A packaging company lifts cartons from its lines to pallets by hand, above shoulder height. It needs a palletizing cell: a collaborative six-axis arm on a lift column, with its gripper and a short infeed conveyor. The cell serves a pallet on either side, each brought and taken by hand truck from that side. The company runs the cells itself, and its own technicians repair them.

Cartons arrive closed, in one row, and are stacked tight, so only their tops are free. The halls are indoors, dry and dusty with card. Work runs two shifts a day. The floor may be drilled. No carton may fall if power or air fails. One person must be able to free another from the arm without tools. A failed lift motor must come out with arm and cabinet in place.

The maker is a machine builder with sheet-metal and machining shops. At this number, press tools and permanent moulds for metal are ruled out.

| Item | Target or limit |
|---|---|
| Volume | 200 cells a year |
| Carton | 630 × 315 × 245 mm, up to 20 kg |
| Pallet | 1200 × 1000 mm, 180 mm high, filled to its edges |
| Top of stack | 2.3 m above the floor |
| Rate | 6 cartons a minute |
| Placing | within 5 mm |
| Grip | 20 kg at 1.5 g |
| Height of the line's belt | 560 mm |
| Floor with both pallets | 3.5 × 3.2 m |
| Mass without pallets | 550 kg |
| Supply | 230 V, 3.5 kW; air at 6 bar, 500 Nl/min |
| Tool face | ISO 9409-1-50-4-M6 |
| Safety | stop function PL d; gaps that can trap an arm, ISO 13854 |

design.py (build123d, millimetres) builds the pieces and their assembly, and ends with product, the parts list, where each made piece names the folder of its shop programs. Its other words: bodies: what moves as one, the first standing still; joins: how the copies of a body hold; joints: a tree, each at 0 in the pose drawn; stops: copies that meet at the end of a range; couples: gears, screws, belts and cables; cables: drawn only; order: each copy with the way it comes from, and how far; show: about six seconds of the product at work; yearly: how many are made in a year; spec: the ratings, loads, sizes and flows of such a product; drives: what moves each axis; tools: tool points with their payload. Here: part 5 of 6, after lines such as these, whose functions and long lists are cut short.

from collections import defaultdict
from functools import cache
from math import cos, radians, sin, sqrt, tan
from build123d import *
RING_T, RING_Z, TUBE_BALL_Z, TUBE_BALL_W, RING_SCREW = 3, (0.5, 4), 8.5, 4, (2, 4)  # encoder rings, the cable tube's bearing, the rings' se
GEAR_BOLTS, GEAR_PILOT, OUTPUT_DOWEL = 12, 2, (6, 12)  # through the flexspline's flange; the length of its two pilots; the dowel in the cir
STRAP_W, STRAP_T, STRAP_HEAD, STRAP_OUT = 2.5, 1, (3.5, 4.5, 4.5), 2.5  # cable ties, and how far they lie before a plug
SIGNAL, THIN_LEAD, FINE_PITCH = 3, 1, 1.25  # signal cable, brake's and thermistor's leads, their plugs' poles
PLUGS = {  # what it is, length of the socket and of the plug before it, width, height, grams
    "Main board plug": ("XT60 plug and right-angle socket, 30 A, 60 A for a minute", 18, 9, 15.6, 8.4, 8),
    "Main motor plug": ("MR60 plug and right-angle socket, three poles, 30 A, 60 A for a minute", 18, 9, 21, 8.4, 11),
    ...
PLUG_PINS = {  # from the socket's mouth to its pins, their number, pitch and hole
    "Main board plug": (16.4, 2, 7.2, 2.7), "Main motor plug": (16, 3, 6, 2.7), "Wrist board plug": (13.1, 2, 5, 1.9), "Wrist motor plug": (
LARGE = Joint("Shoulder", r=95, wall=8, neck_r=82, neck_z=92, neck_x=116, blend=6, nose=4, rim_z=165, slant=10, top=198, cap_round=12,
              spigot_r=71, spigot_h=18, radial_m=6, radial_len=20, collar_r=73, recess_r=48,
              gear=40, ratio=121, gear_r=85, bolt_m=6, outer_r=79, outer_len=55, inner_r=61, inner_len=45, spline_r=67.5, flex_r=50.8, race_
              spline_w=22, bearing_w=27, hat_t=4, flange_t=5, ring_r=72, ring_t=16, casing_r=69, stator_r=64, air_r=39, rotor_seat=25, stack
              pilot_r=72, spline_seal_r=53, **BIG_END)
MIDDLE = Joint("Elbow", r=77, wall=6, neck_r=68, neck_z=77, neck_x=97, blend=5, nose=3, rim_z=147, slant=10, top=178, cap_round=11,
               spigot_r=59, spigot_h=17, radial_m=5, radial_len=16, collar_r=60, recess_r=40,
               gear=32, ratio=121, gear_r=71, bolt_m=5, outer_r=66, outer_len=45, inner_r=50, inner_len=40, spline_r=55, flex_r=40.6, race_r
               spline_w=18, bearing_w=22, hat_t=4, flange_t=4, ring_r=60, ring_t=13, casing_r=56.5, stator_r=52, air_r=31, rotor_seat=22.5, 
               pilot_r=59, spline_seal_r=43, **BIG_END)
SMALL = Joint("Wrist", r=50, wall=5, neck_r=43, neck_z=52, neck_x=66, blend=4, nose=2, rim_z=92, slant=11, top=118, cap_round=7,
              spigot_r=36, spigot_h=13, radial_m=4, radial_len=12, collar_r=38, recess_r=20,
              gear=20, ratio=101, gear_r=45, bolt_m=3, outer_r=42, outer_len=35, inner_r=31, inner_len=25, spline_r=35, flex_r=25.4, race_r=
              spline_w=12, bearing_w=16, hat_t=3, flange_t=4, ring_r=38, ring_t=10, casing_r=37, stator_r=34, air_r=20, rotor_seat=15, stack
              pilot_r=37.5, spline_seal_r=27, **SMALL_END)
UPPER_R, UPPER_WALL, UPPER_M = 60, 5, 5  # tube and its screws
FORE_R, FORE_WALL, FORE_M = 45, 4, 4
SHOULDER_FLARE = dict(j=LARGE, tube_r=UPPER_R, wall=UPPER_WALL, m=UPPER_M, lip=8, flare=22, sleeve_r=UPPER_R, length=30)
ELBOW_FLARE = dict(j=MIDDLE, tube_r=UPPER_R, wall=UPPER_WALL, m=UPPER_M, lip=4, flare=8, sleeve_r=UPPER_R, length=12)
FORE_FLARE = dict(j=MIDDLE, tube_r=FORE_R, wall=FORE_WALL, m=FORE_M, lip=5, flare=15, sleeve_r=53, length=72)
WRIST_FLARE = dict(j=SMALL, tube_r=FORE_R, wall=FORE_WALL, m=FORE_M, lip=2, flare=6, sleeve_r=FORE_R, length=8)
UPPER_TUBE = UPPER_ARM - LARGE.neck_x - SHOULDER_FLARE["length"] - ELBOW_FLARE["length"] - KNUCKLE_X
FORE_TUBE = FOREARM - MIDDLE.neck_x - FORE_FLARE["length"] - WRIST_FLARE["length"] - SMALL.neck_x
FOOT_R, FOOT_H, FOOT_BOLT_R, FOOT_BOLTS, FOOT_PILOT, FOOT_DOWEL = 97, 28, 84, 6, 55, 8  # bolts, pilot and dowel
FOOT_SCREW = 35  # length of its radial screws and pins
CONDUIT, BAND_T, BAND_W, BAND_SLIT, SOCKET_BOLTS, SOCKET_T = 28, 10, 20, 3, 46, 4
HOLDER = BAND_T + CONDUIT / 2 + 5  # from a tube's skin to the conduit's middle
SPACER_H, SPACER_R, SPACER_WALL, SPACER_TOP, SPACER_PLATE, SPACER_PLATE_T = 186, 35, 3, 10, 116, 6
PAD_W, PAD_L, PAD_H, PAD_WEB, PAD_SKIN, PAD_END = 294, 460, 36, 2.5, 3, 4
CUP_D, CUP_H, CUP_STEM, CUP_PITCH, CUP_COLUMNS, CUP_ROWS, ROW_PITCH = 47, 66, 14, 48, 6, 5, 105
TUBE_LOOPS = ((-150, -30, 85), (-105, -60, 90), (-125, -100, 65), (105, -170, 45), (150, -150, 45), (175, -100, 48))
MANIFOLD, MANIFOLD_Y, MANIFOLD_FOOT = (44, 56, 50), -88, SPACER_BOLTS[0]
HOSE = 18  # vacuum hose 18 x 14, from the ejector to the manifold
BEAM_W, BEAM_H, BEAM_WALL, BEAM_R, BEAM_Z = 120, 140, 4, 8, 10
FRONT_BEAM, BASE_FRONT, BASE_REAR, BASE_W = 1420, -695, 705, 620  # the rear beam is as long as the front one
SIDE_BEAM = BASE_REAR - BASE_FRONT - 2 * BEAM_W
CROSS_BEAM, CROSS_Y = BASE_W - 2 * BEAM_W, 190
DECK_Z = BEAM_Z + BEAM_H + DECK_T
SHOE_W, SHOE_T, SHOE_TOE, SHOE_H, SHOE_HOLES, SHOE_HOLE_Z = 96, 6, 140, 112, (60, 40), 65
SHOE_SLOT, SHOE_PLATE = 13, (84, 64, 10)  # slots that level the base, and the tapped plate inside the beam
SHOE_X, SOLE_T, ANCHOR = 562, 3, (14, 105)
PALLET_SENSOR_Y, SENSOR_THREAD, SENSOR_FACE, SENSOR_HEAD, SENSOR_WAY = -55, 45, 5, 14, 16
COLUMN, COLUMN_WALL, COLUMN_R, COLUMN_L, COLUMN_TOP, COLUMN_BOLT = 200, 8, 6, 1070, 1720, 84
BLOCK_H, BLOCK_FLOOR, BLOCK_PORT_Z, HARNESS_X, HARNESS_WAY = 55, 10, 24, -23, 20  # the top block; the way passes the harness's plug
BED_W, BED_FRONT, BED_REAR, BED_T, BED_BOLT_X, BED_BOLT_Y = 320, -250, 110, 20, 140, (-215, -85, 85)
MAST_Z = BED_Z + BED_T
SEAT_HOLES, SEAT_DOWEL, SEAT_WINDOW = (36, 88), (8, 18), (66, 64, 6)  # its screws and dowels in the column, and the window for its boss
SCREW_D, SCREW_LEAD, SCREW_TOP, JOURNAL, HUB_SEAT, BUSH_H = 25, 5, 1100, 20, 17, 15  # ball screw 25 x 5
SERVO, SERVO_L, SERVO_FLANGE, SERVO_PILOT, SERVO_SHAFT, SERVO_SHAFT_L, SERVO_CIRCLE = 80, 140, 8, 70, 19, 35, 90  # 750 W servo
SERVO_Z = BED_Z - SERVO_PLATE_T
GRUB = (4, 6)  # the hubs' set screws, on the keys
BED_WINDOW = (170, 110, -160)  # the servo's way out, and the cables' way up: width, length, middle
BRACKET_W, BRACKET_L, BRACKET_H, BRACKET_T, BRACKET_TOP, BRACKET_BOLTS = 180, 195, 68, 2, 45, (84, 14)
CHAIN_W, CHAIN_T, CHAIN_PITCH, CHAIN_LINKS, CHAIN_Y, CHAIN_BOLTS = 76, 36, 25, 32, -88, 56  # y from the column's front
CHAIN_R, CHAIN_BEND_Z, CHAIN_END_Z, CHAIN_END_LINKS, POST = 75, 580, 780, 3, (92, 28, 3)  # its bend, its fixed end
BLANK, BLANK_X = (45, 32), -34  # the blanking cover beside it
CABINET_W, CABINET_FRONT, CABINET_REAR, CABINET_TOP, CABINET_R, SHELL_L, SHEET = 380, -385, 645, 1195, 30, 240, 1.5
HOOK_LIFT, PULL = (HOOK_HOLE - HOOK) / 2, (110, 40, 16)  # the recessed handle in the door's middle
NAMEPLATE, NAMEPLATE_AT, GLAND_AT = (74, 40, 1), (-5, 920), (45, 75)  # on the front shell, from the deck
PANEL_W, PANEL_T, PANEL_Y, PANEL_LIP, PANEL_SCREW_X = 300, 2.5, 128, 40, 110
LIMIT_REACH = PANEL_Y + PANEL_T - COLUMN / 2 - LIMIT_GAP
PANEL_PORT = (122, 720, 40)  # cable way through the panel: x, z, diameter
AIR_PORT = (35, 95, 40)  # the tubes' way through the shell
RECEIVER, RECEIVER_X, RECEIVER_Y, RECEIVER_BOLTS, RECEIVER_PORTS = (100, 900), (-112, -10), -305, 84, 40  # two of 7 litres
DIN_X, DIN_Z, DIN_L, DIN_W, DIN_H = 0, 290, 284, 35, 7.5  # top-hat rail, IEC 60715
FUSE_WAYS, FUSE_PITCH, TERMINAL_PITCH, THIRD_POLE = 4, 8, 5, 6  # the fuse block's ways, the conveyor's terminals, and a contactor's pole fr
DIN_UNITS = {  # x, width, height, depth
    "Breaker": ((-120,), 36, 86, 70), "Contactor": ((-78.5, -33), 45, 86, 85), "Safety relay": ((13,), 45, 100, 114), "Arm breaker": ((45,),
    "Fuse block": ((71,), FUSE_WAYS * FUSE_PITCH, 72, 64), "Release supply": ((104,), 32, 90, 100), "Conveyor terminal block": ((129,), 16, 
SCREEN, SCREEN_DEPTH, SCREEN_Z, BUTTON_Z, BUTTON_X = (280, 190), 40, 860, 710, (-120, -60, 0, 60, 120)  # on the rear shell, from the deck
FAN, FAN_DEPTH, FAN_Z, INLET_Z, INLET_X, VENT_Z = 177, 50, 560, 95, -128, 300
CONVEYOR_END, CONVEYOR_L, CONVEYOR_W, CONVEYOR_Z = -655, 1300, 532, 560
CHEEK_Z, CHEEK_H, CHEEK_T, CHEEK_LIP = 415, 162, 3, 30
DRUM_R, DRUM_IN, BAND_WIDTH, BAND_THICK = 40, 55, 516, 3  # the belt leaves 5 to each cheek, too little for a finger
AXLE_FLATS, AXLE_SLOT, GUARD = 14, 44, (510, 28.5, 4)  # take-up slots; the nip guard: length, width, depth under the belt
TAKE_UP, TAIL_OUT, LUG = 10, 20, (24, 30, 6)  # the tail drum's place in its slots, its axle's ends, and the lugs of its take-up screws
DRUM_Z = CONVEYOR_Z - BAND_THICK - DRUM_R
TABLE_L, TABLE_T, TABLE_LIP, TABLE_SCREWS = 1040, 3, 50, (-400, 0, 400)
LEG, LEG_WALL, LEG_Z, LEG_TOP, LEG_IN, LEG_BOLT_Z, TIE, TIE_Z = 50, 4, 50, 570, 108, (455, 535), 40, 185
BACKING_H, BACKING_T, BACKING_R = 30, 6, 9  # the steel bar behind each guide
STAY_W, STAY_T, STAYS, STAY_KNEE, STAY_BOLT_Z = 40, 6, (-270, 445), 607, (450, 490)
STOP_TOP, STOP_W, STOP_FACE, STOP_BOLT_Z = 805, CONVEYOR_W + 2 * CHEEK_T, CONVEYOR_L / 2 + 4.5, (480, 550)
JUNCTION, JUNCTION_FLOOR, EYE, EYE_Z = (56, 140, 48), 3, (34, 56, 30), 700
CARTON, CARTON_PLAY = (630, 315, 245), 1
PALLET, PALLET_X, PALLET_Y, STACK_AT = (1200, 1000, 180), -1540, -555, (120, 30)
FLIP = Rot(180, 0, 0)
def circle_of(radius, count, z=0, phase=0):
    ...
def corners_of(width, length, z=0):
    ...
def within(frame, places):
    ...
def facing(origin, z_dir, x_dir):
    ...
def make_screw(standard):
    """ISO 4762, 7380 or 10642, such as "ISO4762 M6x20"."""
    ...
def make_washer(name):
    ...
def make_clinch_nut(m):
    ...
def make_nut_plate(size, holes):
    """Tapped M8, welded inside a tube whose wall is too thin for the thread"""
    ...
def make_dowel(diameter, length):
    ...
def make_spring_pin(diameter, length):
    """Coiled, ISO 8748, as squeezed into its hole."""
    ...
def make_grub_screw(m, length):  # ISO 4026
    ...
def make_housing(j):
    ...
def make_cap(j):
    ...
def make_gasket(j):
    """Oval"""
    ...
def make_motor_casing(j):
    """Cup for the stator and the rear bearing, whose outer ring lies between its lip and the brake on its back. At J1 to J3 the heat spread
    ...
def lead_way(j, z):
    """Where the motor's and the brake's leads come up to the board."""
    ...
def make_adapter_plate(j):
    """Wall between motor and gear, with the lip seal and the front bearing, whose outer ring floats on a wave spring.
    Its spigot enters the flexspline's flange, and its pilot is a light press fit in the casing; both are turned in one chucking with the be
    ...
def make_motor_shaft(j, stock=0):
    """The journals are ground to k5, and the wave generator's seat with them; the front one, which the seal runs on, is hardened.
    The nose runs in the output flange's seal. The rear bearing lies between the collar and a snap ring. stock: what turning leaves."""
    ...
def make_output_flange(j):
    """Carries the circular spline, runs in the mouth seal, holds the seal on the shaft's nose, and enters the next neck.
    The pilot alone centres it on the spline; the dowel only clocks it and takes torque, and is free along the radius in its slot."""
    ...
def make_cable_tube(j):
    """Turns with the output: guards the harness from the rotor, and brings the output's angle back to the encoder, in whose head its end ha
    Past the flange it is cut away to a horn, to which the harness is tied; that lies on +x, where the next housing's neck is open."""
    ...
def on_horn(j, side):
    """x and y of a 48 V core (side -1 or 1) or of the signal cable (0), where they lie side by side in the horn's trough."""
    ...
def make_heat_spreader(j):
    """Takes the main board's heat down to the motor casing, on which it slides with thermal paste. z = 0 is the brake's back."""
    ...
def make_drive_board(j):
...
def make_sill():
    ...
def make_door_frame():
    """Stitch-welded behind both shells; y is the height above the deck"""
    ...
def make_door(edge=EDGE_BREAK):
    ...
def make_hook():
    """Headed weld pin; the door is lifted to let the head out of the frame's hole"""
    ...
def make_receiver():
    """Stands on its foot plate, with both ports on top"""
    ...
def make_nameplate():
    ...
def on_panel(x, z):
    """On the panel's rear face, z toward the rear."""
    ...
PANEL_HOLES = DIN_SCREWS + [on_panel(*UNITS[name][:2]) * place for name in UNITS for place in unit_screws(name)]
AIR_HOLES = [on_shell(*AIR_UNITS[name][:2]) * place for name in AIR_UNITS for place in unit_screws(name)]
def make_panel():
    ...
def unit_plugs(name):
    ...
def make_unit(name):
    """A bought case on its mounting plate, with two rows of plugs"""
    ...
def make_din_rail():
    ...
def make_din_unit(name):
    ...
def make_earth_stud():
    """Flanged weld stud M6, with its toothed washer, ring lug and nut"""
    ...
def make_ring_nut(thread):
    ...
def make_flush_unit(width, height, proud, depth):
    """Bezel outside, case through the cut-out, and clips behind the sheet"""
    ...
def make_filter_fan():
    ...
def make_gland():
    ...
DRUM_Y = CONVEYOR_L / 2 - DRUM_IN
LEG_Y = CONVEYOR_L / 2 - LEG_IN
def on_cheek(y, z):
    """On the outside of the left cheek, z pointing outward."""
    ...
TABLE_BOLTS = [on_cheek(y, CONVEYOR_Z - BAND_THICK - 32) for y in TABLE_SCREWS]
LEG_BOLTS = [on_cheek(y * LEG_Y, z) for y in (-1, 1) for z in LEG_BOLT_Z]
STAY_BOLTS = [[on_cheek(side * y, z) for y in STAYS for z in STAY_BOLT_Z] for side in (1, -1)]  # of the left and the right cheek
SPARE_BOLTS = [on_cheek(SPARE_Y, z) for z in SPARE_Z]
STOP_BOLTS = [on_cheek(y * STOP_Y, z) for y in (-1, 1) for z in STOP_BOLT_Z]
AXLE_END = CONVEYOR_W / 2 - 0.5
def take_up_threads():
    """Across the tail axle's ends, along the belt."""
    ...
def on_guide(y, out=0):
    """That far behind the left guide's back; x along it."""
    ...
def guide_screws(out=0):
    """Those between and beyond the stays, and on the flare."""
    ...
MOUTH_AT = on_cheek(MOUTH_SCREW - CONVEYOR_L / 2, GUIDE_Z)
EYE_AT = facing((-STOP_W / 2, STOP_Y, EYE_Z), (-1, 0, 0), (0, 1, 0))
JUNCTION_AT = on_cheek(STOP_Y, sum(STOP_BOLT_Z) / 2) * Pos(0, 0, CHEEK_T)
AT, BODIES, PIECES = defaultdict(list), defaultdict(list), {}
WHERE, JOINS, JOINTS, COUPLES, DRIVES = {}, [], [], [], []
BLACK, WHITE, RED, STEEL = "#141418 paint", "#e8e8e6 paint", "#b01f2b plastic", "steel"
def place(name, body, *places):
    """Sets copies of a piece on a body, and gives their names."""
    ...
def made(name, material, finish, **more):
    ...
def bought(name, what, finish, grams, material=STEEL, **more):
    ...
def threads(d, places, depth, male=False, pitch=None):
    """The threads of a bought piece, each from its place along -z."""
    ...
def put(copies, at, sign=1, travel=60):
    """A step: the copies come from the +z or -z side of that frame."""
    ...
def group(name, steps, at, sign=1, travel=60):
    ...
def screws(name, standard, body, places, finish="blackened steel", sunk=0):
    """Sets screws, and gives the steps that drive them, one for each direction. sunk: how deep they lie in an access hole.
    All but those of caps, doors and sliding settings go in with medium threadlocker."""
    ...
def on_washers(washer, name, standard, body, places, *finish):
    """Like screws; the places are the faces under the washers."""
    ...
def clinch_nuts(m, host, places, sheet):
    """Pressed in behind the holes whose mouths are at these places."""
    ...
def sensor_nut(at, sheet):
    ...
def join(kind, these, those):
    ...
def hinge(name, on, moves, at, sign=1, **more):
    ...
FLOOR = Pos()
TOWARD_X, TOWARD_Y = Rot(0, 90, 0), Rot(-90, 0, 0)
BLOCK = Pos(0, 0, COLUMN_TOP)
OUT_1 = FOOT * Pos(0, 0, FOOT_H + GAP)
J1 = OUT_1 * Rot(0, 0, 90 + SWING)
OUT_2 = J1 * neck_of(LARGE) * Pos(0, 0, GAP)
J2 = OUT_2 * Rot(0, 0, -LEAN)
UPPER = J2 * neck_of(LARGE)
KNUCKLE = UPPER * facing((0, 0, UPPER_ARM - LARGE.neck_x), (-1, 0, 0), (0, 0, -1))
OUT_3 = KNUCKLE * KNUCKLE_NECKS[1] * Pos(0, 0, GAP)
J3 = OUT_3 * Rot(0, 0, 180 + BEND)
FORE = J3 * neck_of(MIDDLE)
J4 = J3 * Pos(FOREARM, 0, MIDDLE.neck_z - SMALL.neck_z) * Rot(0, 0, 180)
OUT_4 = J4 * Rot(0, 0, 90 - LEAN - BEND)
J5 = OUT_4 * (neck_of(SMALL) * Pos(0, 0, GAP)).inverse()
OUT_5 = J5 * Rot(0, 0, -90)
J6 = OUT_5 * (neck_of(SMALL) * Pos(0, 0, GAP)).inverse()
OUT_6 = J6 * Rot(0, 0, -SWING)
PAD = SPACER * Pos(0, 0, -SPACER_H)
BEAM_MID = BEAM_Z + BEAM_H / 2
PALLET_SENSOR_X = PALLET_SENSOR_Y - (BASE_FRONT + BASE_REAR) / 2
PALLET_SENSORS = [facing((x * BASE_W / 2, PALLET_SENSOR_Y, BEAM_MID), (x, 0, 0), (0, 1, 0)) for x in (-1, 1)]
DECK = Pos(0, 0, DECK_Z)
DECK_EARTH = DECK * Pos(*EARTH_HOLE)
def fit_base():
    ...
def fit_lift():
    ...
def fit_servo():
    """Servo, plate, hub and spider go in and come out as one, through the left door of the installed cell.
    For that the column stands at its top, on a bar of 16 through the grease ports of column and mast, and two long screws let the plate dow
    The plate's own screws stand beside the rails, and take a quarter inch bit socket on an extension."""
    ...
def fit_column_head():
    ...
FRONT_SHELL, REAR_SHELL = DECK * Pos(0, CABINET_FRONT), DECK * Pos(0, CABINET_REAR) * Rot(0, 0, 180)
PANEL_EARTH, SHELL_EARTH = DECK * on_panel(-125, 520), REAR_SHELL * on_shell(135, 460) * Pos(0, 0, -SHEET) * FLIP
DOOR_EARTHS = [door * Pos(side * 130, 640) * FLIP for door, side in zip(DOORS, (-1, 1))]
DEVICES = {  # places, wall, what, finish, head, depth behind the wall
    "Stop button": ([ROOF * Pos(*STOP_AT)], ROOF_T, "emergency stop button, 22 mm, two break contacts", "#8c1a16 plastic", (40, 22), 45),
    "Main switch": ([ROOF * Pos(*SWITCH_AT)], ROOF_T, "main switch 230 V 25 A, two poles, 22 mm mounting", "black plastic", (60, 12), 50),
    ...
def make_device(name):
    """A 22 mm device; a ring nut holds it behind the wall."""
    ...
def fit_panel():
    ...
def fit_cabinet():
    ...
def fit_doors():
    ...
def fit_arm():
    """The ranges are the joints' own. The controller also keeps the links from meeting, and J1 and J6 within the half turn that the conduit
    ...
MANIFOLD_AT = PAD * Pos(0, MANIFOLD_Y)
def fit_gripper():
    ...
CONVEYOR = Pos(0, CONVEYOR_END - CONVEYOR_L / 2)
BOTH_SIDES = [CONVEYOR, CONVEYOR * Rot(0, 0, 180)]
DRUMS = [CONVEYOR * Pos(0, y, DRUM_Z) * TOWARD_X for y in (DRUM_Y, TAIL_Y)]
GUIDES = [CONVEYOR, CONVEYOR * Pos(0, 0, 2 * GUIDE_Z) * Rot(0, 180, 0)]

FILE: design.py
def fit_conveyor():
    steel = "stainless steel 304", "stainless steel"
    both = lambda places, out=0: [side * at * Pos(0, 0, out) for side in BOTH_SIDES for at in places]
    stands = both([Pos(-(CONVEYOR_W + LEG) / 2, y * LEG_Y) for y in (-1, 1)])
    table = place(made("Conveyor table", *steel), "frame", CONVEYOR)
    cheeks = place(made("Conveyor cheek", *steel), "frame", *BOTH_SIDES)
    legs = place(made("Conveyor leg", *steel), "frame", *[at * Pos(0, 0, LEG_Z) for at in stands])
    feet = place(bought("Levelling foot", "levelling foot 100, M16, with insert for tube 50", "black plastic", 280, "PA6-GF30"), "frame", *stands)
    axles, drums = [], []
    for name, what, at, grams, ends in (("Drive drum", "drum motor 80, 24 V 120 W, with gearbox and driver", DRUMS[0], 3600, [Pos(0, 0, AXLE_END)]),
                                        ("Tail drum", "idler drum 80 on ball bearings", DRUMS[1], 1500, take_up_threads())):
        axles += place(bought(f"{name} axle", what, STEEL, grams, threads=threads(8, ends, 20)), "frame", at)
        drums += place(bought(name, what, "stainless steel", 2050), name.lower(), at)
        hinge(name.lower(), "frame", name.lower(), at)
    belt = place(bought("Conveyor belt", f"rubber conveyor belt, {BAND_WIDTH} wide, bare fabric underneath, with a laced joint", "#23402f rubber", 3250, "rubber"),
                 "frame", CONVEYOR * Pos(0, -TAKE_UP / 2, DRUM_Z))
    stays = place(made("Guide stay", *steel), "frame", *[side * Pos(0, sign * y) for side, sign in zip(BOTH_SIDES, (1, -1)) for y in STAYS])
    guides = place(bought("Side guide", "conveyor guide rail 46 x 12 with a bent lead-in and tapped inserts", "#4a4f9e plastic", 700, "HDPE",
                          threads=threads(6, [*guide_screws(), *map(on_guide, STAYS)], 10)), "frame", *GUIDES)
    backings = place(made("Guide backing", *steel), "frame", *GUIDES)
    mouths = place(made("Mouth stay", *steel), "frame", *[CONVEYOR * facing((x * (CONVEYOR_W + STAY_T) / 2, -CONVEYOR_L / 2, 0), (1, 0, 0), (0, 1, 0)) for x in (-1, 1)])
    stop = place(made("End stop", *steel), "frame", CONVEYOR)
    eye = place(bought("Photocell", "diffuse photocell 24 V, 300 mm, M12 nose", "black plastic", 60, "ABS", threads=threads(12, [FLOOR], 10, True, 1)), "frame",
                CONVEYOR * EYE_AT)
    ties = place(made("Leg tie", *steel), "frame", *[CONVEYOR * Pos(0, y * LEG_Y, TIE_Z) for y in (-1, 1)])
    box = place(bought("Terminal box", "terminal box 140 x 56 x 48, ten terminals", "black plastic", 220, "ABS"), "frame", CONVEYOR * JUNCTION_AT)
    guard = place(made("Nip guard", *steel), "frame", CONVEYOR * Pos(0, STOP_FACE, CONVEYOR_Z - GUARD[2] - CHEEK_T))
    lug_at = [CONVEYOR * facing((x * CONVEYOR_W / 2, (LUG[2] - CONVEYOR_L) / 2, DRUM_Z), (0, -1, 0), (x, 0, 0)) for x in (-1, 1)]
    lugs = place(made("Take up lug", *steel), "frame", *lug_at)
    join("weld", legs + lugs + mouths + guard, ties + ties[::-1] + 2 * cheeks + stop)  # TIG
    plugs = place(bought("Leg plug", "plug for square tube 50", "black plastic", 14, "HDPE"), "frame", *[at * Pos(0, 0, LEG_TOP) for at in stands])
    join("press", feet + plugs, 2 * legs)
    COUPLES.append({"follows": "tail drum", "drive": "drive drum", "between": drums[::-1], "belt": belt[0]})
    # 300 N of pull at 0.3 m/s. Two cartons of 20 kg take 145 N on the table, and 265 with the first one slipping at the stop.
    DRIVES.append({"joint": "drive drum", "by": [axles[0], drums[0]], "rated": 12, "peak": 24, "speed": 430})

    steps = [{"put": table}, *clinch_nuts(6, table[0], both(TABLE_BOLTS, -CHEEK_T), TABLE_T)]
    sides = [group(cheek, [{"put": [cheek]}, *clinch_nuts(6, cheek, within(side, bolts + SPARE_BOLTS), CHEEK_T), *clinch_nuts(8, cheek, within(side, LEG_BOLTS), CHEEK_T),
                           put(welded, TOWARD_X, sign)], TOWARD_X, sign)
             for cheek, *welded, side, bolts, sign in zip(cheeks, lugs, mouths, BOTH_SIDES, (STAY_BOLTS[0] + STOP_BOLTS[2:], STAY_BOLTS[1] + STOP_BOLTS[:2]), (-1, 1))]
    steps += sides[0] + [put([axle, drum], TOWARD_X, 1, CONVEYOR_W + 2 * TAIL_OUT) for axle, drum in zip(axles, drums)] + sides[1]
    steps += on_washers("Large washer", "Drum screw", "ISO7380 M8x16", "frame", [BOTH_SIDES[1] * on_cheek(-DRUM_Y, DRUM_Z)], "stainless steel")
    steps += screws("Take up screw", "ISO4762 M8x60", "frame", [at * Pos(TAIL_OUT / 2, 0, LUG[2] / 2) for at in lug_at], "stainless steel")
    steps += screws("Spare seat screw", "ISO7380 M6x8", "frame", both(SPARE_BOLTS), "stainless steel")
    steps += screws("Conveyor screw", "ISO7380 M6x12", "frame", both(TABLE_BOLTS), "stainless steel")
    for k in range(2):
        stand = [{"put": [ties[k]]}, put([legs[k]], TOWARD_X, -1), put([legs[3 - k]], TOWARD_X), put([feet[k], feet[3 - k]], FLOOR, -1)]
        steps += group(f"stand {k + 1}", stand, FLOOR, -1, CHEEK_H)
    steps += screws("Conveyor leg screw", "ISO7380 M8x12", "frame", both(LEG_BOLTS, LEG_WALL), "stainless steel", LEG)
    steps += [{"put": belt, "in_place": "wound"}, *group("end stop", [{"put": stop}, put(guard, TOWARD_Y, -1)], TOWARD_Y), put(eye + box, TOWARD_X, -1)]
    steps += [sensor_nut(CONVEYOR * EYE_AT, CHEEK_T), put(plugs, FLOOR), put(stays, FLOOR)]
    steps += screws("Stay screw", "ISO7380 M6x16", "frame", [side * at * Pos(0, 0, STAY_T) for side, places in zip(BOTH_SIDES, STAY_BOLTS) for at in places],
                    "stainless steel")
    for backing, guide, at, sign in zip(backings, guides, GUIDES, (1, -1)):
        rail = [{"put": [backing]}, put([guide], TOWARD_X, sign), *screws("Conveyor screw", "ISO7380 M6x12", "frame", within(at, guide_screws(BACKING_T)), "stainless steel")]
        steps += group(guide, rail, FLOOR)
    steps += screws("Guide screw", "ISO7380 M6x20", "frame", [at * on_guide(y, BACKING_T + STAY_T) for at in GUIDES for y in STAYS], "stainless steel")
    bolts = [at * MOUTH_AT * Pos(0, 0, STAY_T) for at in GUIDES] + [BOTH_SIDES[1] * at * Pos(0, 0, CHEEK_T) for at in STOP_BOLTS[:2]]
    steps += screws("Conveyor screw", "ISO7380 M6x12", "frame", bolts, "stainless steel")
    steps += screws("Terminal box screw", "ISO7380 M6x16", "frame", [CONVEYOR * at * Pos(0, 0, CHEEK_T + JUNCTION_FLOOR) for at in STOP_BOLTS[2:]],
                    "stainless steel")
    return group("conveyor", steps, TOWARD_Y, -1, 100)


def fit_load():
    (long, wide, high), (x, y) = CARTON, STACK_AT
    middle = Pos(PALLET_X + x + (long + wide) / 2, PALLET_Y + y + (long + wide) / 2, PALLET[2])
    pallet = place(bought("Pallet", "steel pallet 1200 x 1000", "#1c58b0 paint", 24000, prop=True), "frame", Pos(PALLET_X, PALLET_Y))
    carton = bought("Carton", "carton 630 x 315 x 245", "#b08d57 paint", 3500, "card", prop=True)
    steps, under = [put(pallet, TOWARD_X, -1)], pallet
    for k in range(4):
        layer = place(carton, "frame", *[middle * Rot(0, 0, 90 * n) * Pos(wide / 2 * (1 if k % 2 else -1), -long / 2, k * high) for n in range(4)])
        join("rests", layer, under)
        if k:  # each bridges two cartons
            join("rests", layer, under[1:] + under[:1] if k % 2 else under[-1:] + under[:-1])
        steps, under = steps + [put(layer, FLOOR)], layer
    waiting = place(carton, "frame", Pos(0, CONVEYOR_END - long / 2, CONVEYOR_Z) * Rot(0, 0, 90))
    join("rests", waiting, ["Conveyor belt-1"])
    return steps + [put(waiting, FLOOR), put(place(carton, "tool", PAD * Pos(0, 0, -PAD_H - CUP_H - high) * Rot(0, 0, 90)), TOWARD_X, -1, wide)]


ORDER = fit_base() + fit_lift() + fit_panel() + fit_cabinet() + fit_column_head() + fit_servo() + fit_doors()
ORDER += fit_arm() + fit_gripper() + fit_conveyor() + fit_load()

# ================================================================ cables and tubes
# Supply rails
#   230 V, 16 A: inlet - main switch - breaker - logic supply, and through both contactors in series to arm supply and lift drive. 3.5 kW at most.
#   Earth: inlet - earth bar - one stud or screw each on deck, panel, cabinet and both doors. The servo's and the conveyor's cables have an earth core.
#   48 V, 62 A: arm supply - 30 A breaker - controller's arm outlet - two cores of 6 mm2 and XT60 plugs, looped from J1 to J3.
#   The controller shares out 56 A at most, which the breaker's delay and the plugs bear for the seconds of a start, and 30 A on the mean.
#   J2 at its rated 580 N m and 89 degrees a second draws 28 A, and 39 at its peak.
#   48 V to the wrist: 15 A fuse on J3's board - two cores of 1.5 mm2 and XT30 plugs, looped from J4 to J6.
#   24 V, 20 A: logic supply - 2.5 mm2 to the controller and to the fuse block. The controller's fused outputs feed the sensors, lamps, valves and fan.
#   The fuse block's three ways of 2 A feed the safety relay, the release supply, and the lift's release button.
#   24 V to the drum motor, 5 A and 10 at its peak: logic supply - fuse block's fourth way, 6.3 A time-lag - third poles of both contactors in series -
#   conveyor terminal block - conveyor cable - terminal box, all in 1.5 mm2. Its 0 V goes from the terminal block straight back to the logic supply.
#   Safe 48 V, 2 A: its fuse in the controller - safety relay - arm's release button, at rest - signal cable (two cores, with permit, ground and CAN) -
#   every board's gate driver and brake coil, and through a diode its logic. The brakes are lifted one after another: 1.4 A at most.
#   Release 48 V, limited to 1 A: fuse block - release supply - arm's release button, held. One brake and the six boards' logic take 0.6 A.
# Drivers and inputs
#   J1 to J6: each motor on its own board's three half bridges, with a shunt and an amplifier for each phase, and one plug pole for each.
#   J1 and J2 peak at 30 A and J3 at 21, on MR60 plugs and leads of 4 mm2; the wrist at 10 A, on MR30 and 0.75 mm2. All cores have thin PTFE walls.
#   Each brake hangs between safe 48 V and its board's low-side switch (48 V to lift, then pulsed to 24), and shares a plug with the winding's thermistor.
#   Each encoder head is pinned straight into the board that it carries.
#   Lift servo and its brake: lift drive, by the motor cable; its encoder by the second cable. The lift drive is on the controller's bus.
#   Limit switches, pallet sensors, lamp buttons, touch panel, fan, ejector valves, pressure switch and service socket: one controller plug each.
#   Drum motor: its own driver, in the drum, by a lead with two cores of 0.75 mm2 and three signal cores from the terminal box. The controller gives it signals only.
#   Stop button: both channels to the safety relay, which has the drives brake for 0.5 s (stop category 1). Then, whatever the software does, it opens
#   safe 48 V, without which no gate is driven and no brake lifted, and as the second channel the permit line, which gates both on each board.
#   It also opens the lift drive's safe torque off, the conveyor's enable and both contactors, which cut the drum motor's 24 V too. The vacuum stays on.
#   Freeing a person, alone and with no tool: choose the joint on the touch panel, and hold the arm's release button under it. That changes safe 48 V over to
#   the release supply and the permit line to its fused 24 V. The boards wake, and that one lifts its brake at the full 48 V, with its winding shorted, so that the
#   joint gives slowly; the bridges have no supply. The button on a board does the same on the bench. The lift's release button changes the servo's brake over
#   from the lift drive to fused 24 V, and the column sinks against the drive's dynamic brake. Each brake falls in when its button is let go.
# Air, 6 bar, 420 Nl/min while a carton is held: plant's hose - service unit - both receivers - ejector.
#   If the plant's air fails, the pressure switch has the carton set down on the 5 s of air that the receivers give down to 3.5 bar.
# Vacuum: ejector - hose in the chain and the conduit - manifold - six tubes - chambers - cups. When a carton leaks 200 Nl/min, the ejector holds -0.42 bar and
#   the hose loses 0.07: the 30 cups pull 1070 N, 3.6 times 20 kg at 1.5 g. A tight carton, leaking up to 120 Nl/min, gets -0.6 bar and 1800 N.
CABLES = []


def points(body, frame, *corners):
    return [(body, (frame * Pos(*corner)).position) for corner in corners]


def cable(d, *corners, bend=4, finish="black rubber"):
    """Lays a cable along corners, each rounded to so many diameters, or as far as its two legs allow."""
    legs = [b - a for (_, a), (_, b) in zip(corners, corners[1:])]
    turns = [0, *[tan(radians(a.get_angle(b)) / 2) for a, b in zip(legs, legs[1:])], 0]
    room = [leg.length / max(turns[k] + turns[k + 1], 0.001) for k, leg in enumerate(legs)]
    stations = [(*corners[0], legs[0])]
    for k, (body, corner) in enumerate(corners[1:-1]):
        trim = min(bend * d, room[k], room[k + 1]) * turns[k + 1]
        stations += [(body, corner - legs[k].normalized() * trim, legs[k]), (body, corner + legs[k + 1].normalized() * trim, legs[k + 1])]
    stations.append((*corners[-1], legs[-1]))
    kept = [here for here, after in zip(stations, stations[1:]) if (here[1] - after[1]).length > 0.5] + stations[-1:]
    CABLES.append({"d": d, "finish": finish, "through": [[body, [round(v, 2) for v in at], [round(v, 4) for v in along.normalized()]] for body, at, along in kept]})


def leaving(j, use, side=0):
    """Where a lead leaves a plug, so many pitches from its middle."""
    name, spot = plug_places(j)[use]
    pitch = PLUG_PINS[name][2] if name in PLUG_PINS else FINE_PITCH
    return (Pos(0, 0, j.post_z + PLUGS[name][4] / 2) * spot * Pos(0, side * pitch)).position


def by_tube(j, at, out, housed, driven, side):
    """From a board through its tie, down the cable tube, and through the tie on its horn. side: -1 or 1 for a 48 V core, 0 for the signal cable.
    The run between the two ties has 5 of slack, and takes all of the joint's twist."""
    tie, width, diameter = board_ties(j)["tube" if side else "tube signal"]
    along = Pos(0, 0, j.post_z) * tie * Pos(0, side * (width - diameter) / 2)
    plug, tied, corner = ((along * Pos(x, 0)).position for x in (-STRAP_OUT, STRAP_W / 2, STRAP_W / 2 + 3 * diameter))
    return (points(housed, at, plug, tied, corner, corner - Vector(0, 0, 3 * diameter + 20))
            + points(driven, out, *[(*on_horn(j, side), z) for z in (j.spline_z + 15, j.horn_tie_z - STRAP_W / 2)]))


def by_neck(j, at, housed, side, use="neck"):
    """From a board down beside the motor casing, to the neck's axis."""
    start = leaving(j, use, side / 2) if side else leaving(j, "neck signal")
    x = sqrt(((j.casing_r + j.r - j.wall) / 2 + 2 * (use == "branch")) ** 2 - start.Y ** 2)
    return points(housed, at, start, (x, start.Y, start.Z), (x, start.Y, max(j.neck_z, j.ring_end + 10) + 2 * side))


def lay_arm():
    for side, finish in ((1, "#b8452a rubber"), (-1, "black rubber"), (0, "#55585e rubber")):
        main, wrist = (LARGE.core, SMALL.core) if side else (SIGNAL, SIGNAL)
        cable(main, *by_neck(LARGE, J1, "shoulder", side), *by_tube(LARGE, J2, OUT_2, "upper arm", "shoulder", side)[::-1], finish=finish)
        cable(main, *by_neck(LARGE, J2, "upper arm", side), *points("upper arm", KNUCKLE, (0, 4 * side, 0)),
              *by_tube(MIDDLE, J3, OUT_3, "forearm", "upper arm", side)[::-1], finish=finish)
        cable(wrist, *by_neck(MIDDLE, J3, "forearm", side, "branch"), *by_neck(SMALL, J4, "forearm", side)[::-1], finish=finish)
        cable(wrist, *by_tube(SMALL, J4, OUT_4, "forearm", "wrist 1", side), *by_neck(SMALL, J5, "wrist 1", side)[::-1], finish=finish)
        cable(wrist, *by_tube(SMALL, J5, OUT_5, "wrist 1", "wrist 2", side), *by_neck(SMALL, J6, "wrist 2", side)[::-1], finish=finish)
    port, switch = PAD * Pos(0, 0, SPACER_PLATE_T) * SPACER_PORT, -MANIFOLD[1] / 2 - 6
    cable(SIGNAL, *by_tube(SMALL, J6, OUT_6, "wrist 2", "tool", 0), *points("tool", port, (0, 0, -SPACER_R), (0, 0, 25)),
          *points("tool", MANIFOLD_AT, (-50, switch - 10, 80), (0, switch, 70), (0, switch, 43)))
    for j, at, body in ((LARGE, J1, "shoulder"), (LARGE, J2, "upper arm"), (MIDDLE, J3, "forearm"), (SMALL, J4, "forearm"), (SMALL, J5, "wrist 1"),
                        (SMALL, J6, "wrist 2")):
        hole, winding = lead_way(j, 0).position, j.stack_end + j.winding
        for k, spot in zip((0, -1, 1), circle_of(0.6 * j.motor_lead, 3, 0, 90)):
            (x, y, _), end = hole + spot.position, leaving(j, "motor", k)
            cable(j.motor_lead, *points(body, at, (x, y, winding), (x, y, end.Z), end), finish="#b8452a rubber")
        out = plug_places(j)["brake"][1] * Pos(6, 0)
        for k, (turn, start) in enumerate(((-90, winding), (-150, j.encoder_z - 4))):  # twin leads of thermistor and brake
            (x, y, _), end = hole + circle_of(j.lead_d / 2 - THIN_LEAD / 2 - 0.1, 1, 0, turn)[0].position, leaving(j, "brake", 2 * k - 1)
            before = (out * Pos(0, (2 * k - 1) * FINE_PITCH, end.Z)).position
            cable(THIN_LEAD, *points(body, at, (x, y, start), (x, y, end.Z), *[before] * (j is SMALL), end), finish="#2a4fb8 rubber")


def lay_conduit():
    upper, fore, mouth = -UPPER_R - HOLDER, FORE_R + HOLDER, MANIFOLD[2]
    slack = ((0, 215, 24), (165, 265, 15), (190, 445, 25), (65, 415, 54))  # lies behind the column, for J1's half turn
    cable(CONDUIT, *points("column", BLOCK * block_face(1), (0, 0, 6)), *points("column", BLOCK, *slack),
          *points("upper arm", UPPER, (150, 68, -73), (125, -33, 12), (0, upper, 95), (0, upper, 625), (15, -222, 745)),
          *points("forearm", FORE, (0, 135, -205), (0, fore, 0), (0, fore, 492), (0, 210, 625)),
          *points("tool", MANIFOLD_AT, (-250, -25, 262), (0, 0, 138), (0, 0, mouth + 6)), bend=8)
    for outlet, feed, loop in zip(manifold_outlets(), FEEDS, TUBE_LOOPS):
        start, end = outlet.position + Vector(0, MANIFOLD_Y), feed.position
        inner, outer = (start + Plane(outlet).z_dir * reach for reach in (-10, 40))
        cable(8, *points("tool", PAD, inner, outer, loop, (end.X, end.Y, loop[2]), (end.X, end.Y, 4)), bend=6)


def terminal(name, k):
    """A plug of a unit on the panel or on the rear shell."""
    return AT[name][0] * unit_plugs(name)[k]


def from_outside(name, k, x, z):
    """From a unit on the rear shell in through the grommet, that far from its middle."""
    start, port = terminal(name, k).position, (REAR_SHELL * on_shell(AIR_PORT[0] + x, AIR_PORT[1] + z)).position
    out = start.Y + 60
    return points("frame", FLOOR, start, (start.X, out, start.Z), (port.X, out, port.Z)), Pos(port) * Rot(90, 0, 0)


def din_terminal(name, side, k=0, x=0):
    """The upper (1) or lower (-1) terminals of a unit on the top-hat rail."""
    places, _, height, depth = DIN_UNITS[name]
    return DECK * on_panel(places[k] + x, DIN_Z + (height / 2 - 10) * side) * Pos(0, 0, depth - 15)


def back_of(name, k=0, depth=0):
    return AT[name][k] * Pos(0, 0, -depth) * FLIP


def lane(at, y, d=0):
    """From a terminal straight out to the lane at y; from the roof, down first."""
    start = at.position
    drop = [start - Vector(0, 0, 4 * d)] if Plane(at).z_dir.Z < -0.9 else []
    return [("frame", corner) for corner in (start, *drop, Vector(start.X, y, (drop or [start])[0].Z))]


def lay_cabinet():
    control = (terminal("Controller", k) for k in range(20))
    side, front = CABINET_W / 2 - 23, CABINET_FRONT + 45
    on_frame = lambda *corners: points("frame", FLOOR, *corners)
    switch, stop, inlet = (back_of(name, 0, DEVICES[name][1] + DEVICES[name][5]) for name in ("Main switch", "Stop button", "Power inlet"))
    arm_release, lift_release = (back_of("Release button", k, SHEET + DEVICES["Release button"][5]) for k in range(2))
    fuses = [din_terminal("Fuse block", 1, 0, FUSE_PITCH * (k - (FUSE_WAYS - 1) / 2)) for k in range(FUSE_WAYS)]
    drum_plus, drum_minus, conveyor_signals = (din_terminal("Conveyor terminal block", 1, 0, k * TERMINAL_PITCH) for k in (-1, 0, 1))
    conveyor_earth, conveyor_cores = (din_terminal("Conveyor terminal block", -1, 0, k * TERMINAL_PITCH) for k in (-1, 0.5))
    runs = [(7, inlet * Pos(4, 0), switch * Pos(4, 0)), (7, switch * Pos(-4, 0), din_terminal("Breaker", 1)),
            (5, din_terminal("Breaker", -1, 0, 8), din_terminal("Contactor", 1, 0, -10)),
            (5, din_terminal("Contactor", -1, 0, -10), din_terminal("Contactor", 1, 1, -10)),
            (7, din_terminal("Contactor", -1, 1, -14), terminal("Arm supply", 0)), (5, din_terminal("Contactor", -1, 1), terminal("Lift drive", 0)),
            (5, din_terminal("Breaker", -1, 0, -8), terminal("Logic supply", 0)), (5, terminal("Logic supply", 5), din_terminal("Fuse block", -1)),
            (3, fuses[0], din_terminal("Safety relay", -1, 0, 6)),
            (3, fuses[1], din_terminal("Release supply", -1)), (3, fuses[2], lift_release * Pos(4, 0)),
            (4, din_terminal("Release supply", 1), arm_release * Pos(4, 0)), (4, din_terminal("Safety relay", 1, 0, 15), arm_release * Pos(-4, 0)),
            (4, lift_release * Pos(-4, 0), terminal("Lift drive", 5)), (4, din_terminal("Safety relay", 1, 0, -15), terminal("Lift drive", 4)),
            (3, din_terminal("Safety relay", -1, 0, -6), din_terminal("Contactor", 1, 0, 12)),
            (3, din_terminal("Safety relay", -1), din_terminal("Contactor", 1, 1, 12)),
            (4, stop, din_terminal("Safety relay", 1, 0, -5)), (9, terminal("Arm supply", 4), din_terminal("Arm breaker", 1))]
    runs += [(d, at, next(control)) for d, at in (
        (9, din_terminal("Arm breaker", -1)), (5, terminal("Logic supply", 3)), (4, din_terminal("Safety relay", 1, 0, 5)),
        (5, terminal("Lift drive", 2)),
        (4, back_of("Filter fan", 0, FAN_DEPTH) * Pos(FAN / 2 - 10, 0)), *[(4, at * Pos(0, 0, SENSOR_HEAD)) for at in AT["Limit switch"][:1]],
        *[(4, back_of("Lamp button", k, SHEET + DEVICES["Lamp button"][5])) for k in range(3)], (4, AT["Limit switch"][1] * Pos(0, 0, SENSOR_HEAD)),
        (5, back_of("Touch panel", 0, SCREEN_DEPTH)))]
    for k, (d, start, end) in enumerate(runs):
        y = 405 + 5 * k
        cable(d, *lane(start, y, d), *lane(end, y, d)[::-1], finish="#55585e rubber")
    pole = lambda side, k: din_terminal("Contactor", side, k, THIRD_POLE)
    for start, end, y in ((fuses[3], pole(1, 0), 490), (pole(-1, 0), pole(1, 1), 260), (pole(-1, 1), drum_plus, 280), (drum_minus, terminal("Logic supply", 4), 290)):
        cable(3, *lane(start, y), *lane(end, y)[::-1], finish="#55585e rubber")  # the drum motor's feed and its return
    earths = [(inlet * Pos(-4, 0), 400), *[(at * Pos(0, 0, 3), 296 + 4 * k) for k, at in enumerate([DECK_EARTH, PANEL_EARTH, SHELL_EARTH, *DOOR_EARTHS])],
              (conveyor_earth, 375)]
    for k, (at, y) in enumerate(earths):
        cable(3.5, *lane(at, y), *lane(terminal("Earth bar", k), y)[::-1], finish="#8fb82a rubber")

    for name, k, z, y in (("Ejector", 7, 7, 560), ("Air service unit", 2, 0, 568)):
        outside, port = from_outside(name, k, 12, z)
        cable(4, *outside, *lane(port, y)[1:], *lane(next(control), y)[::-1], finish="#55585e rubber")
    z, link = DECK_Z + RECEIVER[1] + 20, []
    for name, k, x, receiver in (("Air service unit", 1, 1, RECEIVER_X[1]), ("Ejector", 0, -1, RECEIVER_X[0])):
        outside, port = from_outside(name, k, 6.5 * x, -8)
        y, other, top = RECEIVER_Y + x * RECEIVER_PORTS / 2, RECEIVER_Y - x * RECEIVER_PORTS / 2, z + 65 + 10 * x
        cable(12, *outside, *lane(port, 575 + 8 * x)[1:], *on_frame((-side, 575 + 8 * x, 400), (-side, 575 + 8 * x, top), (-side, y, top), (receiver, y, top),
                                                                    (receiver, y, z)), finish="#2c62b8 plastic")
        link += on_frame((receiver, other, z), (receiver, other, z + 50))[::x]
    cable(12, *link, finish="#2c62b8 plastic")

    plug = -SERVO / 2 - 8
    for d, k, x, y in ((8, 1, -8, 345), (6, 3, 8, 360)):  # with slack enough for the servo's way out
        z, low, way_y = MAST_Z + 22 + x, SERVO_Z - 100, BED_WINDOW[2] - 21
        cable(d, *on_frame((x, plug, low), (x, way_y, low), (x, way_y, z), (-side, way_y, z), (-side, y, z)), *lane(terminal("Lift drive", k), y)[::-1],
              finish="#d9731a rubber")
    for x, at in zip((-1, 1), PALLET_SENSORS):
        z, port, ahead = MAST_Z + 22 + 4 * x, (x * 48, BED_WINDOW[2] - 48), BED_FRONT + 7
        cable(4, *points("frame", at, (0, 0, -SENSOR_THREAD), (0, 0, -BEAM_W - 60)),
              *on_frame((*port, BEAM_MID), (*port, z), (port[0], ahead, z), (side, ahead, z), (side, 320, z)), *lane(next(control), 320)[::-1])

    box, (_, tall, thick), gland = CONVEYOR * JUNCTION_AT, JUNCTION, (FRONT_SHELL * on_shell(*GLAND_AT)).position
    cable(8, *points("frame", box, (10, tall / 2, thick / 2), (10, tall / 2 + 215, thick / 2)),
          *on_frame((gland.X, gland.Y - 90, gland.Z), (gland.X, front, gland.Z), (side, front, gland.Z + 12), (side, 335, gland.Z + 12)),
          *lane(conveyor_cores, 335)[::-1])
    cable(5, *lane(conveyor_signals, 300), *lane(next(control), 300)[::-1], finish="#55585e rubber")
    cable(4, *points("frame", box, (0, -tall / 2, EYE[2] / 2)), *points("frame", CONVEYOR * EYE_AT, (0, EYE[1] / 2, EYE[2] / 2)))
    x = -CONVEYOR_W / 2 - CHEEK_T - thick / 2
    cable(5, *points("frame", box, (-10, tall / 2, thick / 2), (-10, tall / 2 + 50, thick / 2)),
          *points("frame", CONVEYOR, (x, DRUM_Y - 15, CHEEK_Z - 20), (x, DRUM_Y, DRUM_Z), (-AXLE_END, DRUM_Y, DRUM_Z)))

    def by_chain(start, y, offset):
        """From the panel through its port, down the chain's fixed end, round its bend and up its hanging run."""
        (x, z), fixed, low = (PANEL_PORT[0], DECK_Z + PANEL_PORT[1] + offset), CHAIN_AT[0] + 2 * CHAIN_R, CHAIN_BEND_Z - CHAIN_R
        return [*lane(start, 390), *on_frame((x, 390, z), (x, 15 - COLUMN / 2, z), (fixed, y, z), (fixed, y, low)),
                *points("column", FLOOR, (CHAIN_AT[0], y, low)), *points("column", BLOCK, (CHAIN_AT[0], y, BLOCK_PORT_Z))]

    x, y = CHAIN_AT
    outlet = next(control)
    for side, d in ((1, LARGE.core), (-1, LARGE.core), (0, SIGNAL)):
        lane_x, z = HARNESS_X + 2.5 * side, BLOCK_PORT_Z + 4 * (side == 0)
        down_tube = by_tube(LARGE, J1, OUT_1, "shoulder", "column", side)
        to_foot = points("column", BLOCK, (lane_x, y + 14 + (lane_x - x) / 2, z), (lane_x, -25, z)) + [("column", down_tube[-1][1] - Vector(0, 0, 20))]
        cable(d, *by_chain(outlet * Pos(4 * side, 0), y + 14 + 4 * side, -12 + 4 * abs(side)), *to_foot, *down_tube[::-1], bend=CHAIN_R / d)
    to_conduit = points("column", BLOCK, (0, y + 45, BLOCK_PORT_Z), (0, COLUMN / 2 + 6, BLOCK_PORT_Z))
    outside, port = from_outside("Ejector", 4, 0, 7)
    cable(HOSE, *outside, *by_chain(port, y - 10, 0)[1:], *to_conduit, bend=CHAIN_R / HOSE, finish="#2c62b8 plastic")
    cable(5, *by_chain(next(control), y - 26, 12), *points("column", BLOCK * PLUG_FACE, (0, 0, -75), (0, 0, -BRACKET_T - 22)), bend=CHAIN_R / 5)


lay_arm()
lay_conduit()
lay_cabinet()


def copies(name, piece):
    return [at * piece for at in AT[name]]


def set_screws(name):
    return copies(name, make_screw(PIECES[name]["bought"]))


if __name__ == "__main__":
    assembly = Compound(children=[
        *copies("Front beam", make_beam(FRONT_BEAM, (-SHOE_X, SHOE_X))),  # Front beam
        *copies("Side beam", make_beam(SIDE_BEAM, sensor=PALLET_SENSOR_X)),  # Side beam
        *copies("Cross beam", make_beam(CROSS_BEAM)),  # Cross beam
        *copies("Rear beam", make_beam(FRONT_BEAM, (-SHOE_X, SHOE_X))),  # Rear beam
        *copies("Beam cap", make_beam_cap()),  # Beam cap
        *copies("Deck", make_deck()),  # Deck
        *copies("Floor foot", make_shoe()),  # Floor foot
        *copies("Foot sole", make_sole()),  # Foot sole
        *copies("Pallet stop", make_pallet_stop()),  # Pallet stop
        *copies("Ballast plate", make_ballast()),  # Ballast plate
        *copies("Foot nut plate", make_nut_plate(SHOE_PLATE, corners_of(*SHOE_HOLES))),  # Foot nut plate
        *copies("Earth lug", make_washer("Earth lug")),  # Earth lug
        *set_screws("Earth screw"),  # Earth screw
        *copies("Beam grommet", make_grommet(SENSOR_WAY, BEAM_WALL)),  # Beam grommet
        *set_screws("Foot screw"),  # Foot screw
        *copies("Pallet sensor", make_barrel_sensor(SENSOR_THREAD, SENSOR_FACE)),  # Pallet sensor
        *set_screws("Ballast screw"),  # Ballast screw
        *copies("Mast bed", make_bed()),  # Mast bed
        *copies("Bed riser", make_riser()),  # Bed riser
        *copies("Mast", make_mast()),  # Mast
        *copies("Chain post", make_chain_post()),  # Chain post
        *copies("Guide rail", make_rail()),  # Guide rail
        *copies("Guide block", make_slider()),  # Guide block
        *set_screws("Rail screw"),  # Rail screw
        *copies("Ball screw", make_ball_screw()),  # Ball screw
        *copies("Ball nut", make_ball_nut()),  # Ball nut
        *copies("Screw support", make_support()),  # Screw support
        *copies("Support carrier", make_carrier()),  # Support carrier
        *copies("Support inner rings", make_support_core()),  # Support inner rings
        *copies("Locknut", make_locknut()),  # Locknut
        *copies("Guide bush", make_guide_bush()),  # Guide bush
        *copies("Push tube", make_push_tube()),  # Push tube
        *copies("Large washer", make_washer("Large washer")),  # Large washer
        *set_screws("Bush screw"),  # Bush screw
        *set_screws("Nut screw"),  # Nut screw
        *set_screws("Support screw"),  # Support screw
        *set_screws("Carrier screw"),  # Carrier screw
        *copies("Mast cap", make_mast_cap()),  # Mast cap
        *copies("Stop pad", make_stop_pad()),  # Stop pad
        *copies("Buffer", make_buffer()),  # Buffer
        *copies("Buffer block", make_buffer_block()),  # Buffer block
        *set_screws("Buffer block screw"),  # Buffer block screw
        *set_screws("Mast cap screw"),  # Mast cap screw
        *copies("Lift servo", make_servo()),  # Lift servo
        *copies("Lift servo shaft", make_servo_shaft()),  # Lift servo shaft
        *copies("Screw hub", make_hub(HUB_SEAT)),  # Screw hub
        *copies("Servo hub", make_hub(SERVO_SHAFT)),  # Servo hub
        *copies("Coupling spider", make_spider()),  # Coupling spider
        *copies("Screw key", make_key(HUB_SEAT)),  # Screw key
        *copies("Hub set screw", make_grub_screw(*GRUB)),  # Hub set screw
        *copies("Servo key", make_key(SERVO_SHAFT)),  # Servo key
        *copies("Servo plate", make_servo_plate()),  # Servo plate
        *set_screws("Servo screw"),  # Servo screw
        *set_screws("Servo plate screw"),  # Servo plate screw
        *copies("Chain fixed end", make_chain(CHAIN_END_LINKS)),  # Chain fixed end
        *set_screws("Chain screw"),  # Chain screw
        *copies("Column", make_column()),  # Column
        *copies("Guide seat", make_guide_seat()),  # Guide seat
        *copies("Guide seat dowel", make_dowel(*SEAT_DOWEL)),  # Guide seat dowel
        *set_screws("Guide seat screw"),  # Guide seat screw
        *set_screws("Guide block screw"),  # Guide block screw
        *set_screws("Bed screw"),  # Bed screw
        *copies("Electrical panel", make_panel()),  # Electrical panel
        *copies("Clinch nut M5", make_clinch_nut(5)),  # Clinch nut M5
        *copies("Earth stud", make_earth_stud()),  # Earth stud
        *copies("Controller", make_unit("Controller")),  # Controller
        *copies("Arm supply", make_unit("Arm supply")),  # Arm supply
        *copies("Lift drive", make_unit("Lift drive")),  # Lift drive
        *copies("Earth bar", make_unit("Earth bar")),  # Earth bar
        *copies("Ejector", make_unit("Ejector")),  # Ejector
        *copies("Air service unit", make_unit("Air service unit")),  # Air service unit
        *copies("Top hat rail", make_din_rail()),  # Top hat rail
        *copies("Breaker", make_din_unit("Breaker")),  # Breaker
        *copies("Contactor", make_din_unit("Contactor")),  # Contactor
        *copies("Safety relay", make_din_unit("Safety relay")),  # Safety relay
        *copies("Arm breaker", make_din_unit("Arm breaker")),  # Arm breaker
        *copies("Fuse block", make_din_unit("Fuse block")),  # Fuse block
        *copies("Release supply", make_din_unit("Release supply")),  # Release supply
        *copies("Conveyor terminal block", make_din_unit("Conveyor terminal block")),  # Conveyor terminal block
        *copies("Logic supply", make_unit("Logic supply")),  # Logic supply
        *set_screws("Panel unit screw"),  # Panel unit screw
        *copies("Panel grommet", make_grommet(PANEL_PORT[2], PANEL_T)),  # Panel grommet
        *copies("Limit switch", make_barrel_sensor(LIMIT_REACH, SENSOR_HEAD)),  # Limit switch
        *copies("Sensor nut", make_ring_nut(12)),  # Sensor nut
        *set_screws("Panel screw"),  # Panel screw
        *copies("Air receiver", make_receiver()),  # Air receiver
        *copies("Shell grommet", make_grommet(AIR_PORT[2], SHEET)),  # Shell grommet
        *copies("Cabinet sill", make_sill()),  # Cabinet sill
        *copies("Front shell", make_front_shell()),  # Front shell
        *copies("Rear shell", make_rear_shell()),  # Rear shell
        *copies("Door frame", make_door_frame()),  # Door frame
        *copies("Cabinet roof", make_roof()),  # Cabinet roof
        *copies("Column wiper", make_wiper()),  # Column wiper
        *copies("Nameplate", make_nameplate()),  # Nameplate
        *copies("Stop button", make_device("Stop button")),  # Stop button
        *copies("Ring nut", make_ring_nut(22)),  # Ring nut
        *copies("Main switch", make_device("Main switch")),  # Main switch
        *copies("Lamp button", make_device("Lamp button")),  # Lamp button
        *copies("Power inlet", make_device("Power inlet")),  # Power inlet
        *copies("Release button", make_device("Release button")),  # Release button
        *copies("Cable gland", make_gland()),  # Cable gland
        *copies("Gland nut", make_ring_nut(16)),  # Gland nut
        *copies("Touch panel", make_flush_unit(*SCREEN, 6, SCREEN_DEPTH)),  # Touch panel
        *copies("Filter fan", make_filter_fan()),  # Filter fan
        *set_screws("Sill screw"),  # Sill screw
        *set_screws("Cabinet screw"),  # Cabinet screw
        *copies("Top block", make_top_block()),  # Top block
        *copies("Arm foot", make_arm_foot()),  # Arm foot
        *copies("Foot dowel", make_dowel(FOOT_DOWEL, 24)),  # Foot dowel
        *set_screws("Arm foot screw"),  # Arm foot screw
        *copies("Conduit socket", make_conduit_socket()),  # Conduit socket
        *set_screws("Conduit socket screw"),  # Conduit socket screw
        *set_screws("Top block screw"),  # Top block screw
        *copies("Push tube washer", make_washer("Push tube washer")),  # Push tube washer

        *set_screws("Push tube screw"),  # Push tube screw
        *copies("Chain bracket", make_chain_bracket()),  # Chain bracket
        *copies("Service socket", make_service_socket()),  # Service socket
        *copies("Blanking cover", make_snap_cover(*BLANK, BRACKET_T, 5)),  # Blanking cover
        *copies("Energy chain", make_chain(CHAIN_LINKS)),  # Energy chain
        *set_screws("Socket screw"),  # Socket screw
        *set_screws("Bracket screw"),  # Bracket screw
        *copies("Service door", make_door()),  # Service door
        *copies("Door hook", make_hook()),  # Door hook
        *copies("Door pull", make_snap_cover(*PULL[:2], SHEET, PULL[2])),  # Door pull
        *copies("Shoulder housing", make_housing(LARGE)),  # Shoulder housing
        *copies("Shoulder motor casing", make_motor_casing(LARGE)),  # Shoulder motor casing
        *copies("Shoulder stator", make_stator(LARGE)),  # Shoulder stator
        *copies("Shoulder rotor", make_rotor(LARGE)),  # Shoulder rotor
        *copies("Shoulder motor shaft", make_motor_shaft(LARGE)),  # Shoulder motor shaft
        *copies("Shoulder adapter plate", make_adapter_plate(LARGE)),  # Shoulder adapter plate
        *copies("Main bearing outer ring", make_ball_ring(LARGE.ball_r, LARGE.ball_R, LARGE.ball_w, True)),  # Main bearing outer ring
        *copies("Main bearing inner ring", make_ball_ring(LARGE.ball_r, LARGE.ball_R, LARGE.ball_w, False)),  # Main bearing inner ring
        *copies("Main shaft seal", make_shaft_seal(LARGE)),  # Main shaft seal
        *copies("Main wave spring", make_wave_spring(LARGE)),  # Main wave spring
        *copies("Main nose seal", make_nose_seal(LARGE)),  # Main nose seal
        *copies("Main snap ring", make_snap_ring(LARGE)),  # Main snap ring
        *copies("Shoulder gear O-ring", make_o_ring(LARGE, LARGE.gear_seal_r)),  # Shoulder gear O-ring
        *copies("Shoulder spline O-ring", make_o_ring(LARGE, LARGE.spline_seal_r)),  # Shoulder spline O-ring
        *copies("Output dowel", make_dowel(*OUTPUT_DOWEL)),  # Output dowel
        *copies("Shoulder flexspline", make_flexspline(LARGE)),  # Shoulder flexspline
        *copies("Shoulder circular spline", make_circular_spline(LARGE)),  # Shoulder circular spline
        *copies("Shoulder wave generator", make_wave_generator(LARGE)),  # Shoulder wave generator
        *copies("Shoulder output bearing outer ring", make_main_outer_ring(LARGE)),  # Shoulder output bearing outer ring
        *copies("Shoulder output bearing inner ring", make_main_inner_ring(LARGE)),  # Shoulder output bearing inner ring
        *copies("Shoulder output seal", make_output_seal(LARGE)),  # Shoulder output seal
        *copies("Shoulder output flange", make_output_flange(LARGE)),  # Shoulder output flange
        *copies("Shoulder cable tube", make_cable_tube(LARGE)),  # Shoulder cable tube
        *copies("Shoulder brake", make_brake(LARGE)),  # Shoulder brake
        *copies("Shoulder brake disc", make_brake_disc(LARGE)),  # Shoulder brake disc
        *copies("Main motor encoder ring", make_motor_encoder(LARGE)),  # Main motor encoder ring
        *copies("Main output encoder ring", make_output_encoder(LARGE)),  # Main output encoder ring
        *copies("Main encoder head", make_encoder_head(LARGE)),  # Main encoder head
        *copies("Main tube bearing outer ring", make_ball_ring(LARGE.tube_r, LARGE.tube_R, TUBE_BALL_W, True)),  # Main tube bearing outer ring
        *copies("Main tube bearing inner ring", make_ball_ring(LARGE.tube_r, LARGE.tube_R, TUBE_BALL_W, False)),  # Main tube bearing inner ring
        *copies("Main drive board", make_drive_board(LARGE)),  # Main drive board
        *copies("Main board plug", make_plug("Main board plug")),  # Main board plug
        *copies("Main motor plug", make_plug("Main motor plug")),  # Main motor plug
        *copies("Signal plug", make_plug("Signal plug")),  # Signal plug
        *copies("Brake plug", make_plug("Brake plug")),  # Brake plug
        *copies("Encoder set screw", make_grub_screw(*RING_SCREW)),  # Encoder set screw
        *copies("Heat spreader", make_heat_spreader(LARGE)),  # Heat spreader
        *copies("Gap pad", make_gap_pad()),  # Gap pad
        *copies("Board spacer", make_washer("Board spacer")),  # Board spacer
        *copies("Main board post", make_post(LARGE)),  # Main board post
        *copies("Main cable anchor", make_cable_anchor(LARGE)),  # Main cable anchor
        *copies("Main core tie", make_board_tie(LARGE, "tube")),  # Main core tie
        *copies("Main signal tie", make_board_tie(LARGE, "tube signal")),  # Main signal tie
        *copies("Main horn tie", make_horn_tie(LARGE)),  # Main horn tie
        *copies("Shoulder cap gasket", make_gasket(LARGE)),  # Shoulder cap gasket
        *copies("Shoulder cap", make_cap(LARGE)),  # Shoulder cap
        *set_screws("Shoulder gear screw"),  # Shoulder gear screw
        *set_screws("Shoulder output screw"),  # Shoulder output screw
        *set_screws("Main brake screw"),  # Main brake screw
        *copies("Main sealing washer", make_washer("Main sealing washer")),  # Main sealing washer
        *set_screws("Main cap screw"),  # Main cap screw
        *copies("Foot neck pin", make_spring_pin(LARGE.radial_m, FOOT_SCREW)),  # Foot neck pin
        *set_screws("Foot neck screw"),  # Foot neck screw
        *copies("Shoulder neck pin", make_spring_pin(LARGE.radial_m, LARGE.radial_len)),  # Shoulder neck pin
        *set_screws("Shoulder neck screw"),  # Shoulder neck screw
        *copies("Upper arm tube", make_link_tube(UPPER_R, UPPER_WALL, UPPER_M, UPPER_TUBE)),  # Upper arm tube
        *copies("Upper arm band", make_band(UPPER_R)),  # Upper arm band
        *copies("Shoulder adapter", make_flare(**SHOULDER_FLARE)),  # Shoulder adapter
        *copies("Elbow adapter", make_flare(**ELBOW_FLARE)),  # Elbow adapter
        *set_screws("Upper arm tube screw"),  # Upper arm tube screw
        *set_screws("Band screw"),  # Band screw
        *copies("Elbow knuckle", make_knuckle()),  # Elbow knuckle
        *copies("Elbow neck pin", make_spring_pin(MIDDLE.radial_m, MIDDLE.radial_len)),  # Elbow neck pin
        *set_screws("Elbow neck screw"),  # Elbow neck screw
        *copies("Elbow housing", make_housing(MIDDLE)),  # Elbow housing
        *copies("Elbow motor casing", make_motor_casing(MIDDLE)),  # Elbow motor casing
        *copies("Elbow stator", make_stator(MIDDLE)),  # Elbow stator
        *copies("Elbow rotor", make_rotor(MIDDLE)),  # Elbow rotor
        *copies("Elbow motor shaft", make_motor_shaft(MIDDLE)),  # Elbow motor shaft
        *copies("Elbow adapter plate", make_adapter_plate(MIDDLE)),  # Elbow adapter plate
        *copies("Elbow flexspline", make_flexspline(MIDDLE)),  # Elbow flexspline
        *copies("Elbow circular spline", make_circular_spline(MIDDLE)),  # Elbow circular spline
        *copies("Elbow wave generator", make_wave_generator(MIDDLE)),  # Elbow wave generator
        *copies("Elbow output bearing outer ring", make_main_outer_ring(MIDDLE)),  # Elbow output bearing outer ring
        *copies("Elbow output bearing inner ring", make_main_inner_ring(MIDDLE)),  # Elbow output bearing inner ring
        *copies("Elbow output seal", make_output_seal(MIDDLE)),  # Elbow output seal
        *copies("Elbow gear O-ring", make_o_ring(MIDDLE, MIDDLE.gear_seal_r)),  # Elbow gear O-ring
        *copies("Elbow spline O-ring", make_o_ring(MIDDLE, MIDDLE.spline_seal_r)),  # Elbow spline O-ring
        *copies("Elbow output flange", make_output_flange(MIDDLE)),  # Elbow output flange
        *copies("Elbow cable tube", make_cable_tube(MIDDLE)),  # Elbow cable tube
        *copies("Elbow brake", make_brake(MIDDLE)),  # Elbow brake
        *copies("Elbow brake disc", make_brake_disc(MIDDLE)),  # Elbow brake disc
        *copies("Elbow cap gasket", make_gasket(MIDDLE)),  # Elbow cap gasket
        *copies("Elbow cap", make_cap(MIDDLE)),  # Elbow cap
        *set_screws("Elbow gear screw"),  # Elbow gear screw
        *set_screws("Elbow output screw"),  # Elbow output screw
        *copies("Forearm tube", make_link_tube(FORE_R, FORE_WALL, FORE_M, FORE_TUBE)),  # Forearm tube
        *copies("Forearm band", make_band(FORE_R)),  # Forearm band
        *copies("Forearm adapter", make_flare(**FORE_FLARE)),  # Forearm adapter
        *copies("Wrist adapter", make_flare(**WRIST_FLARE)),  # Wrist adapter
        *set_screws("Forearm tube screw"),  # Forearm tube screw
        *copies("Wrist housing", make_housing(SMALL)),  # Wrist housing
        *copies("Wrist motor casing", make_motor_casing(SMALL)),  # Wrist motor casing
        *copies("Wrist stator", make_stator(SMALL)),  # Wrist stator
        *copies("Wrist rotor", make_rotor(SMALL)),  # Wrist rotor
        *copies("Wrist motor shaft", make_motor_shaft(SMALL)),  # Wrist motor shaft
        *copies("Wrist adapter plate", make_adapter_plate(SMALL)),  # Wrist adapter plate
        *copies("Wrist bearing outer ring", make_ball_ring(SMALL.ball_r, SMALL.ball_R, SMALL.ball_w, True)),  # Wrist bearing outer ring
        *copies("Wrist bearing inner ring", make_ball_ring(SMALL.ball_r, SMALL.ball_R, SMALL.ball_w, False)),  # Wrist bearing inner ring
        *copies("Wrist shaft seal", make_shaft_seal(SMALL)),  # Wrist shaft seal
        *copies("Wrist wave spring", make_wave_spring(SMALL)),  # Wrist wave spring
        *copies("Wrist nose seal", make_nose_seal(SMALL)),  # Wrist nose seal
        *copies("Wrist snap ring", make_snap_ring(SMALL)),  # Wrist snap ring
        *copies("Wrist gear O-ring", make_o_ring(SMALL, SMALL.gear_seal_r)),  # Wrist gear O-ring
        *copies("Wrist spline O-ring", make_o_ring(SMALL, SMALL.spline_seal_r)),  # Wrist spline O-ring
        *copies("Wrist flexspline", make_flexspline(SMALL)),  # Wrist flexspline
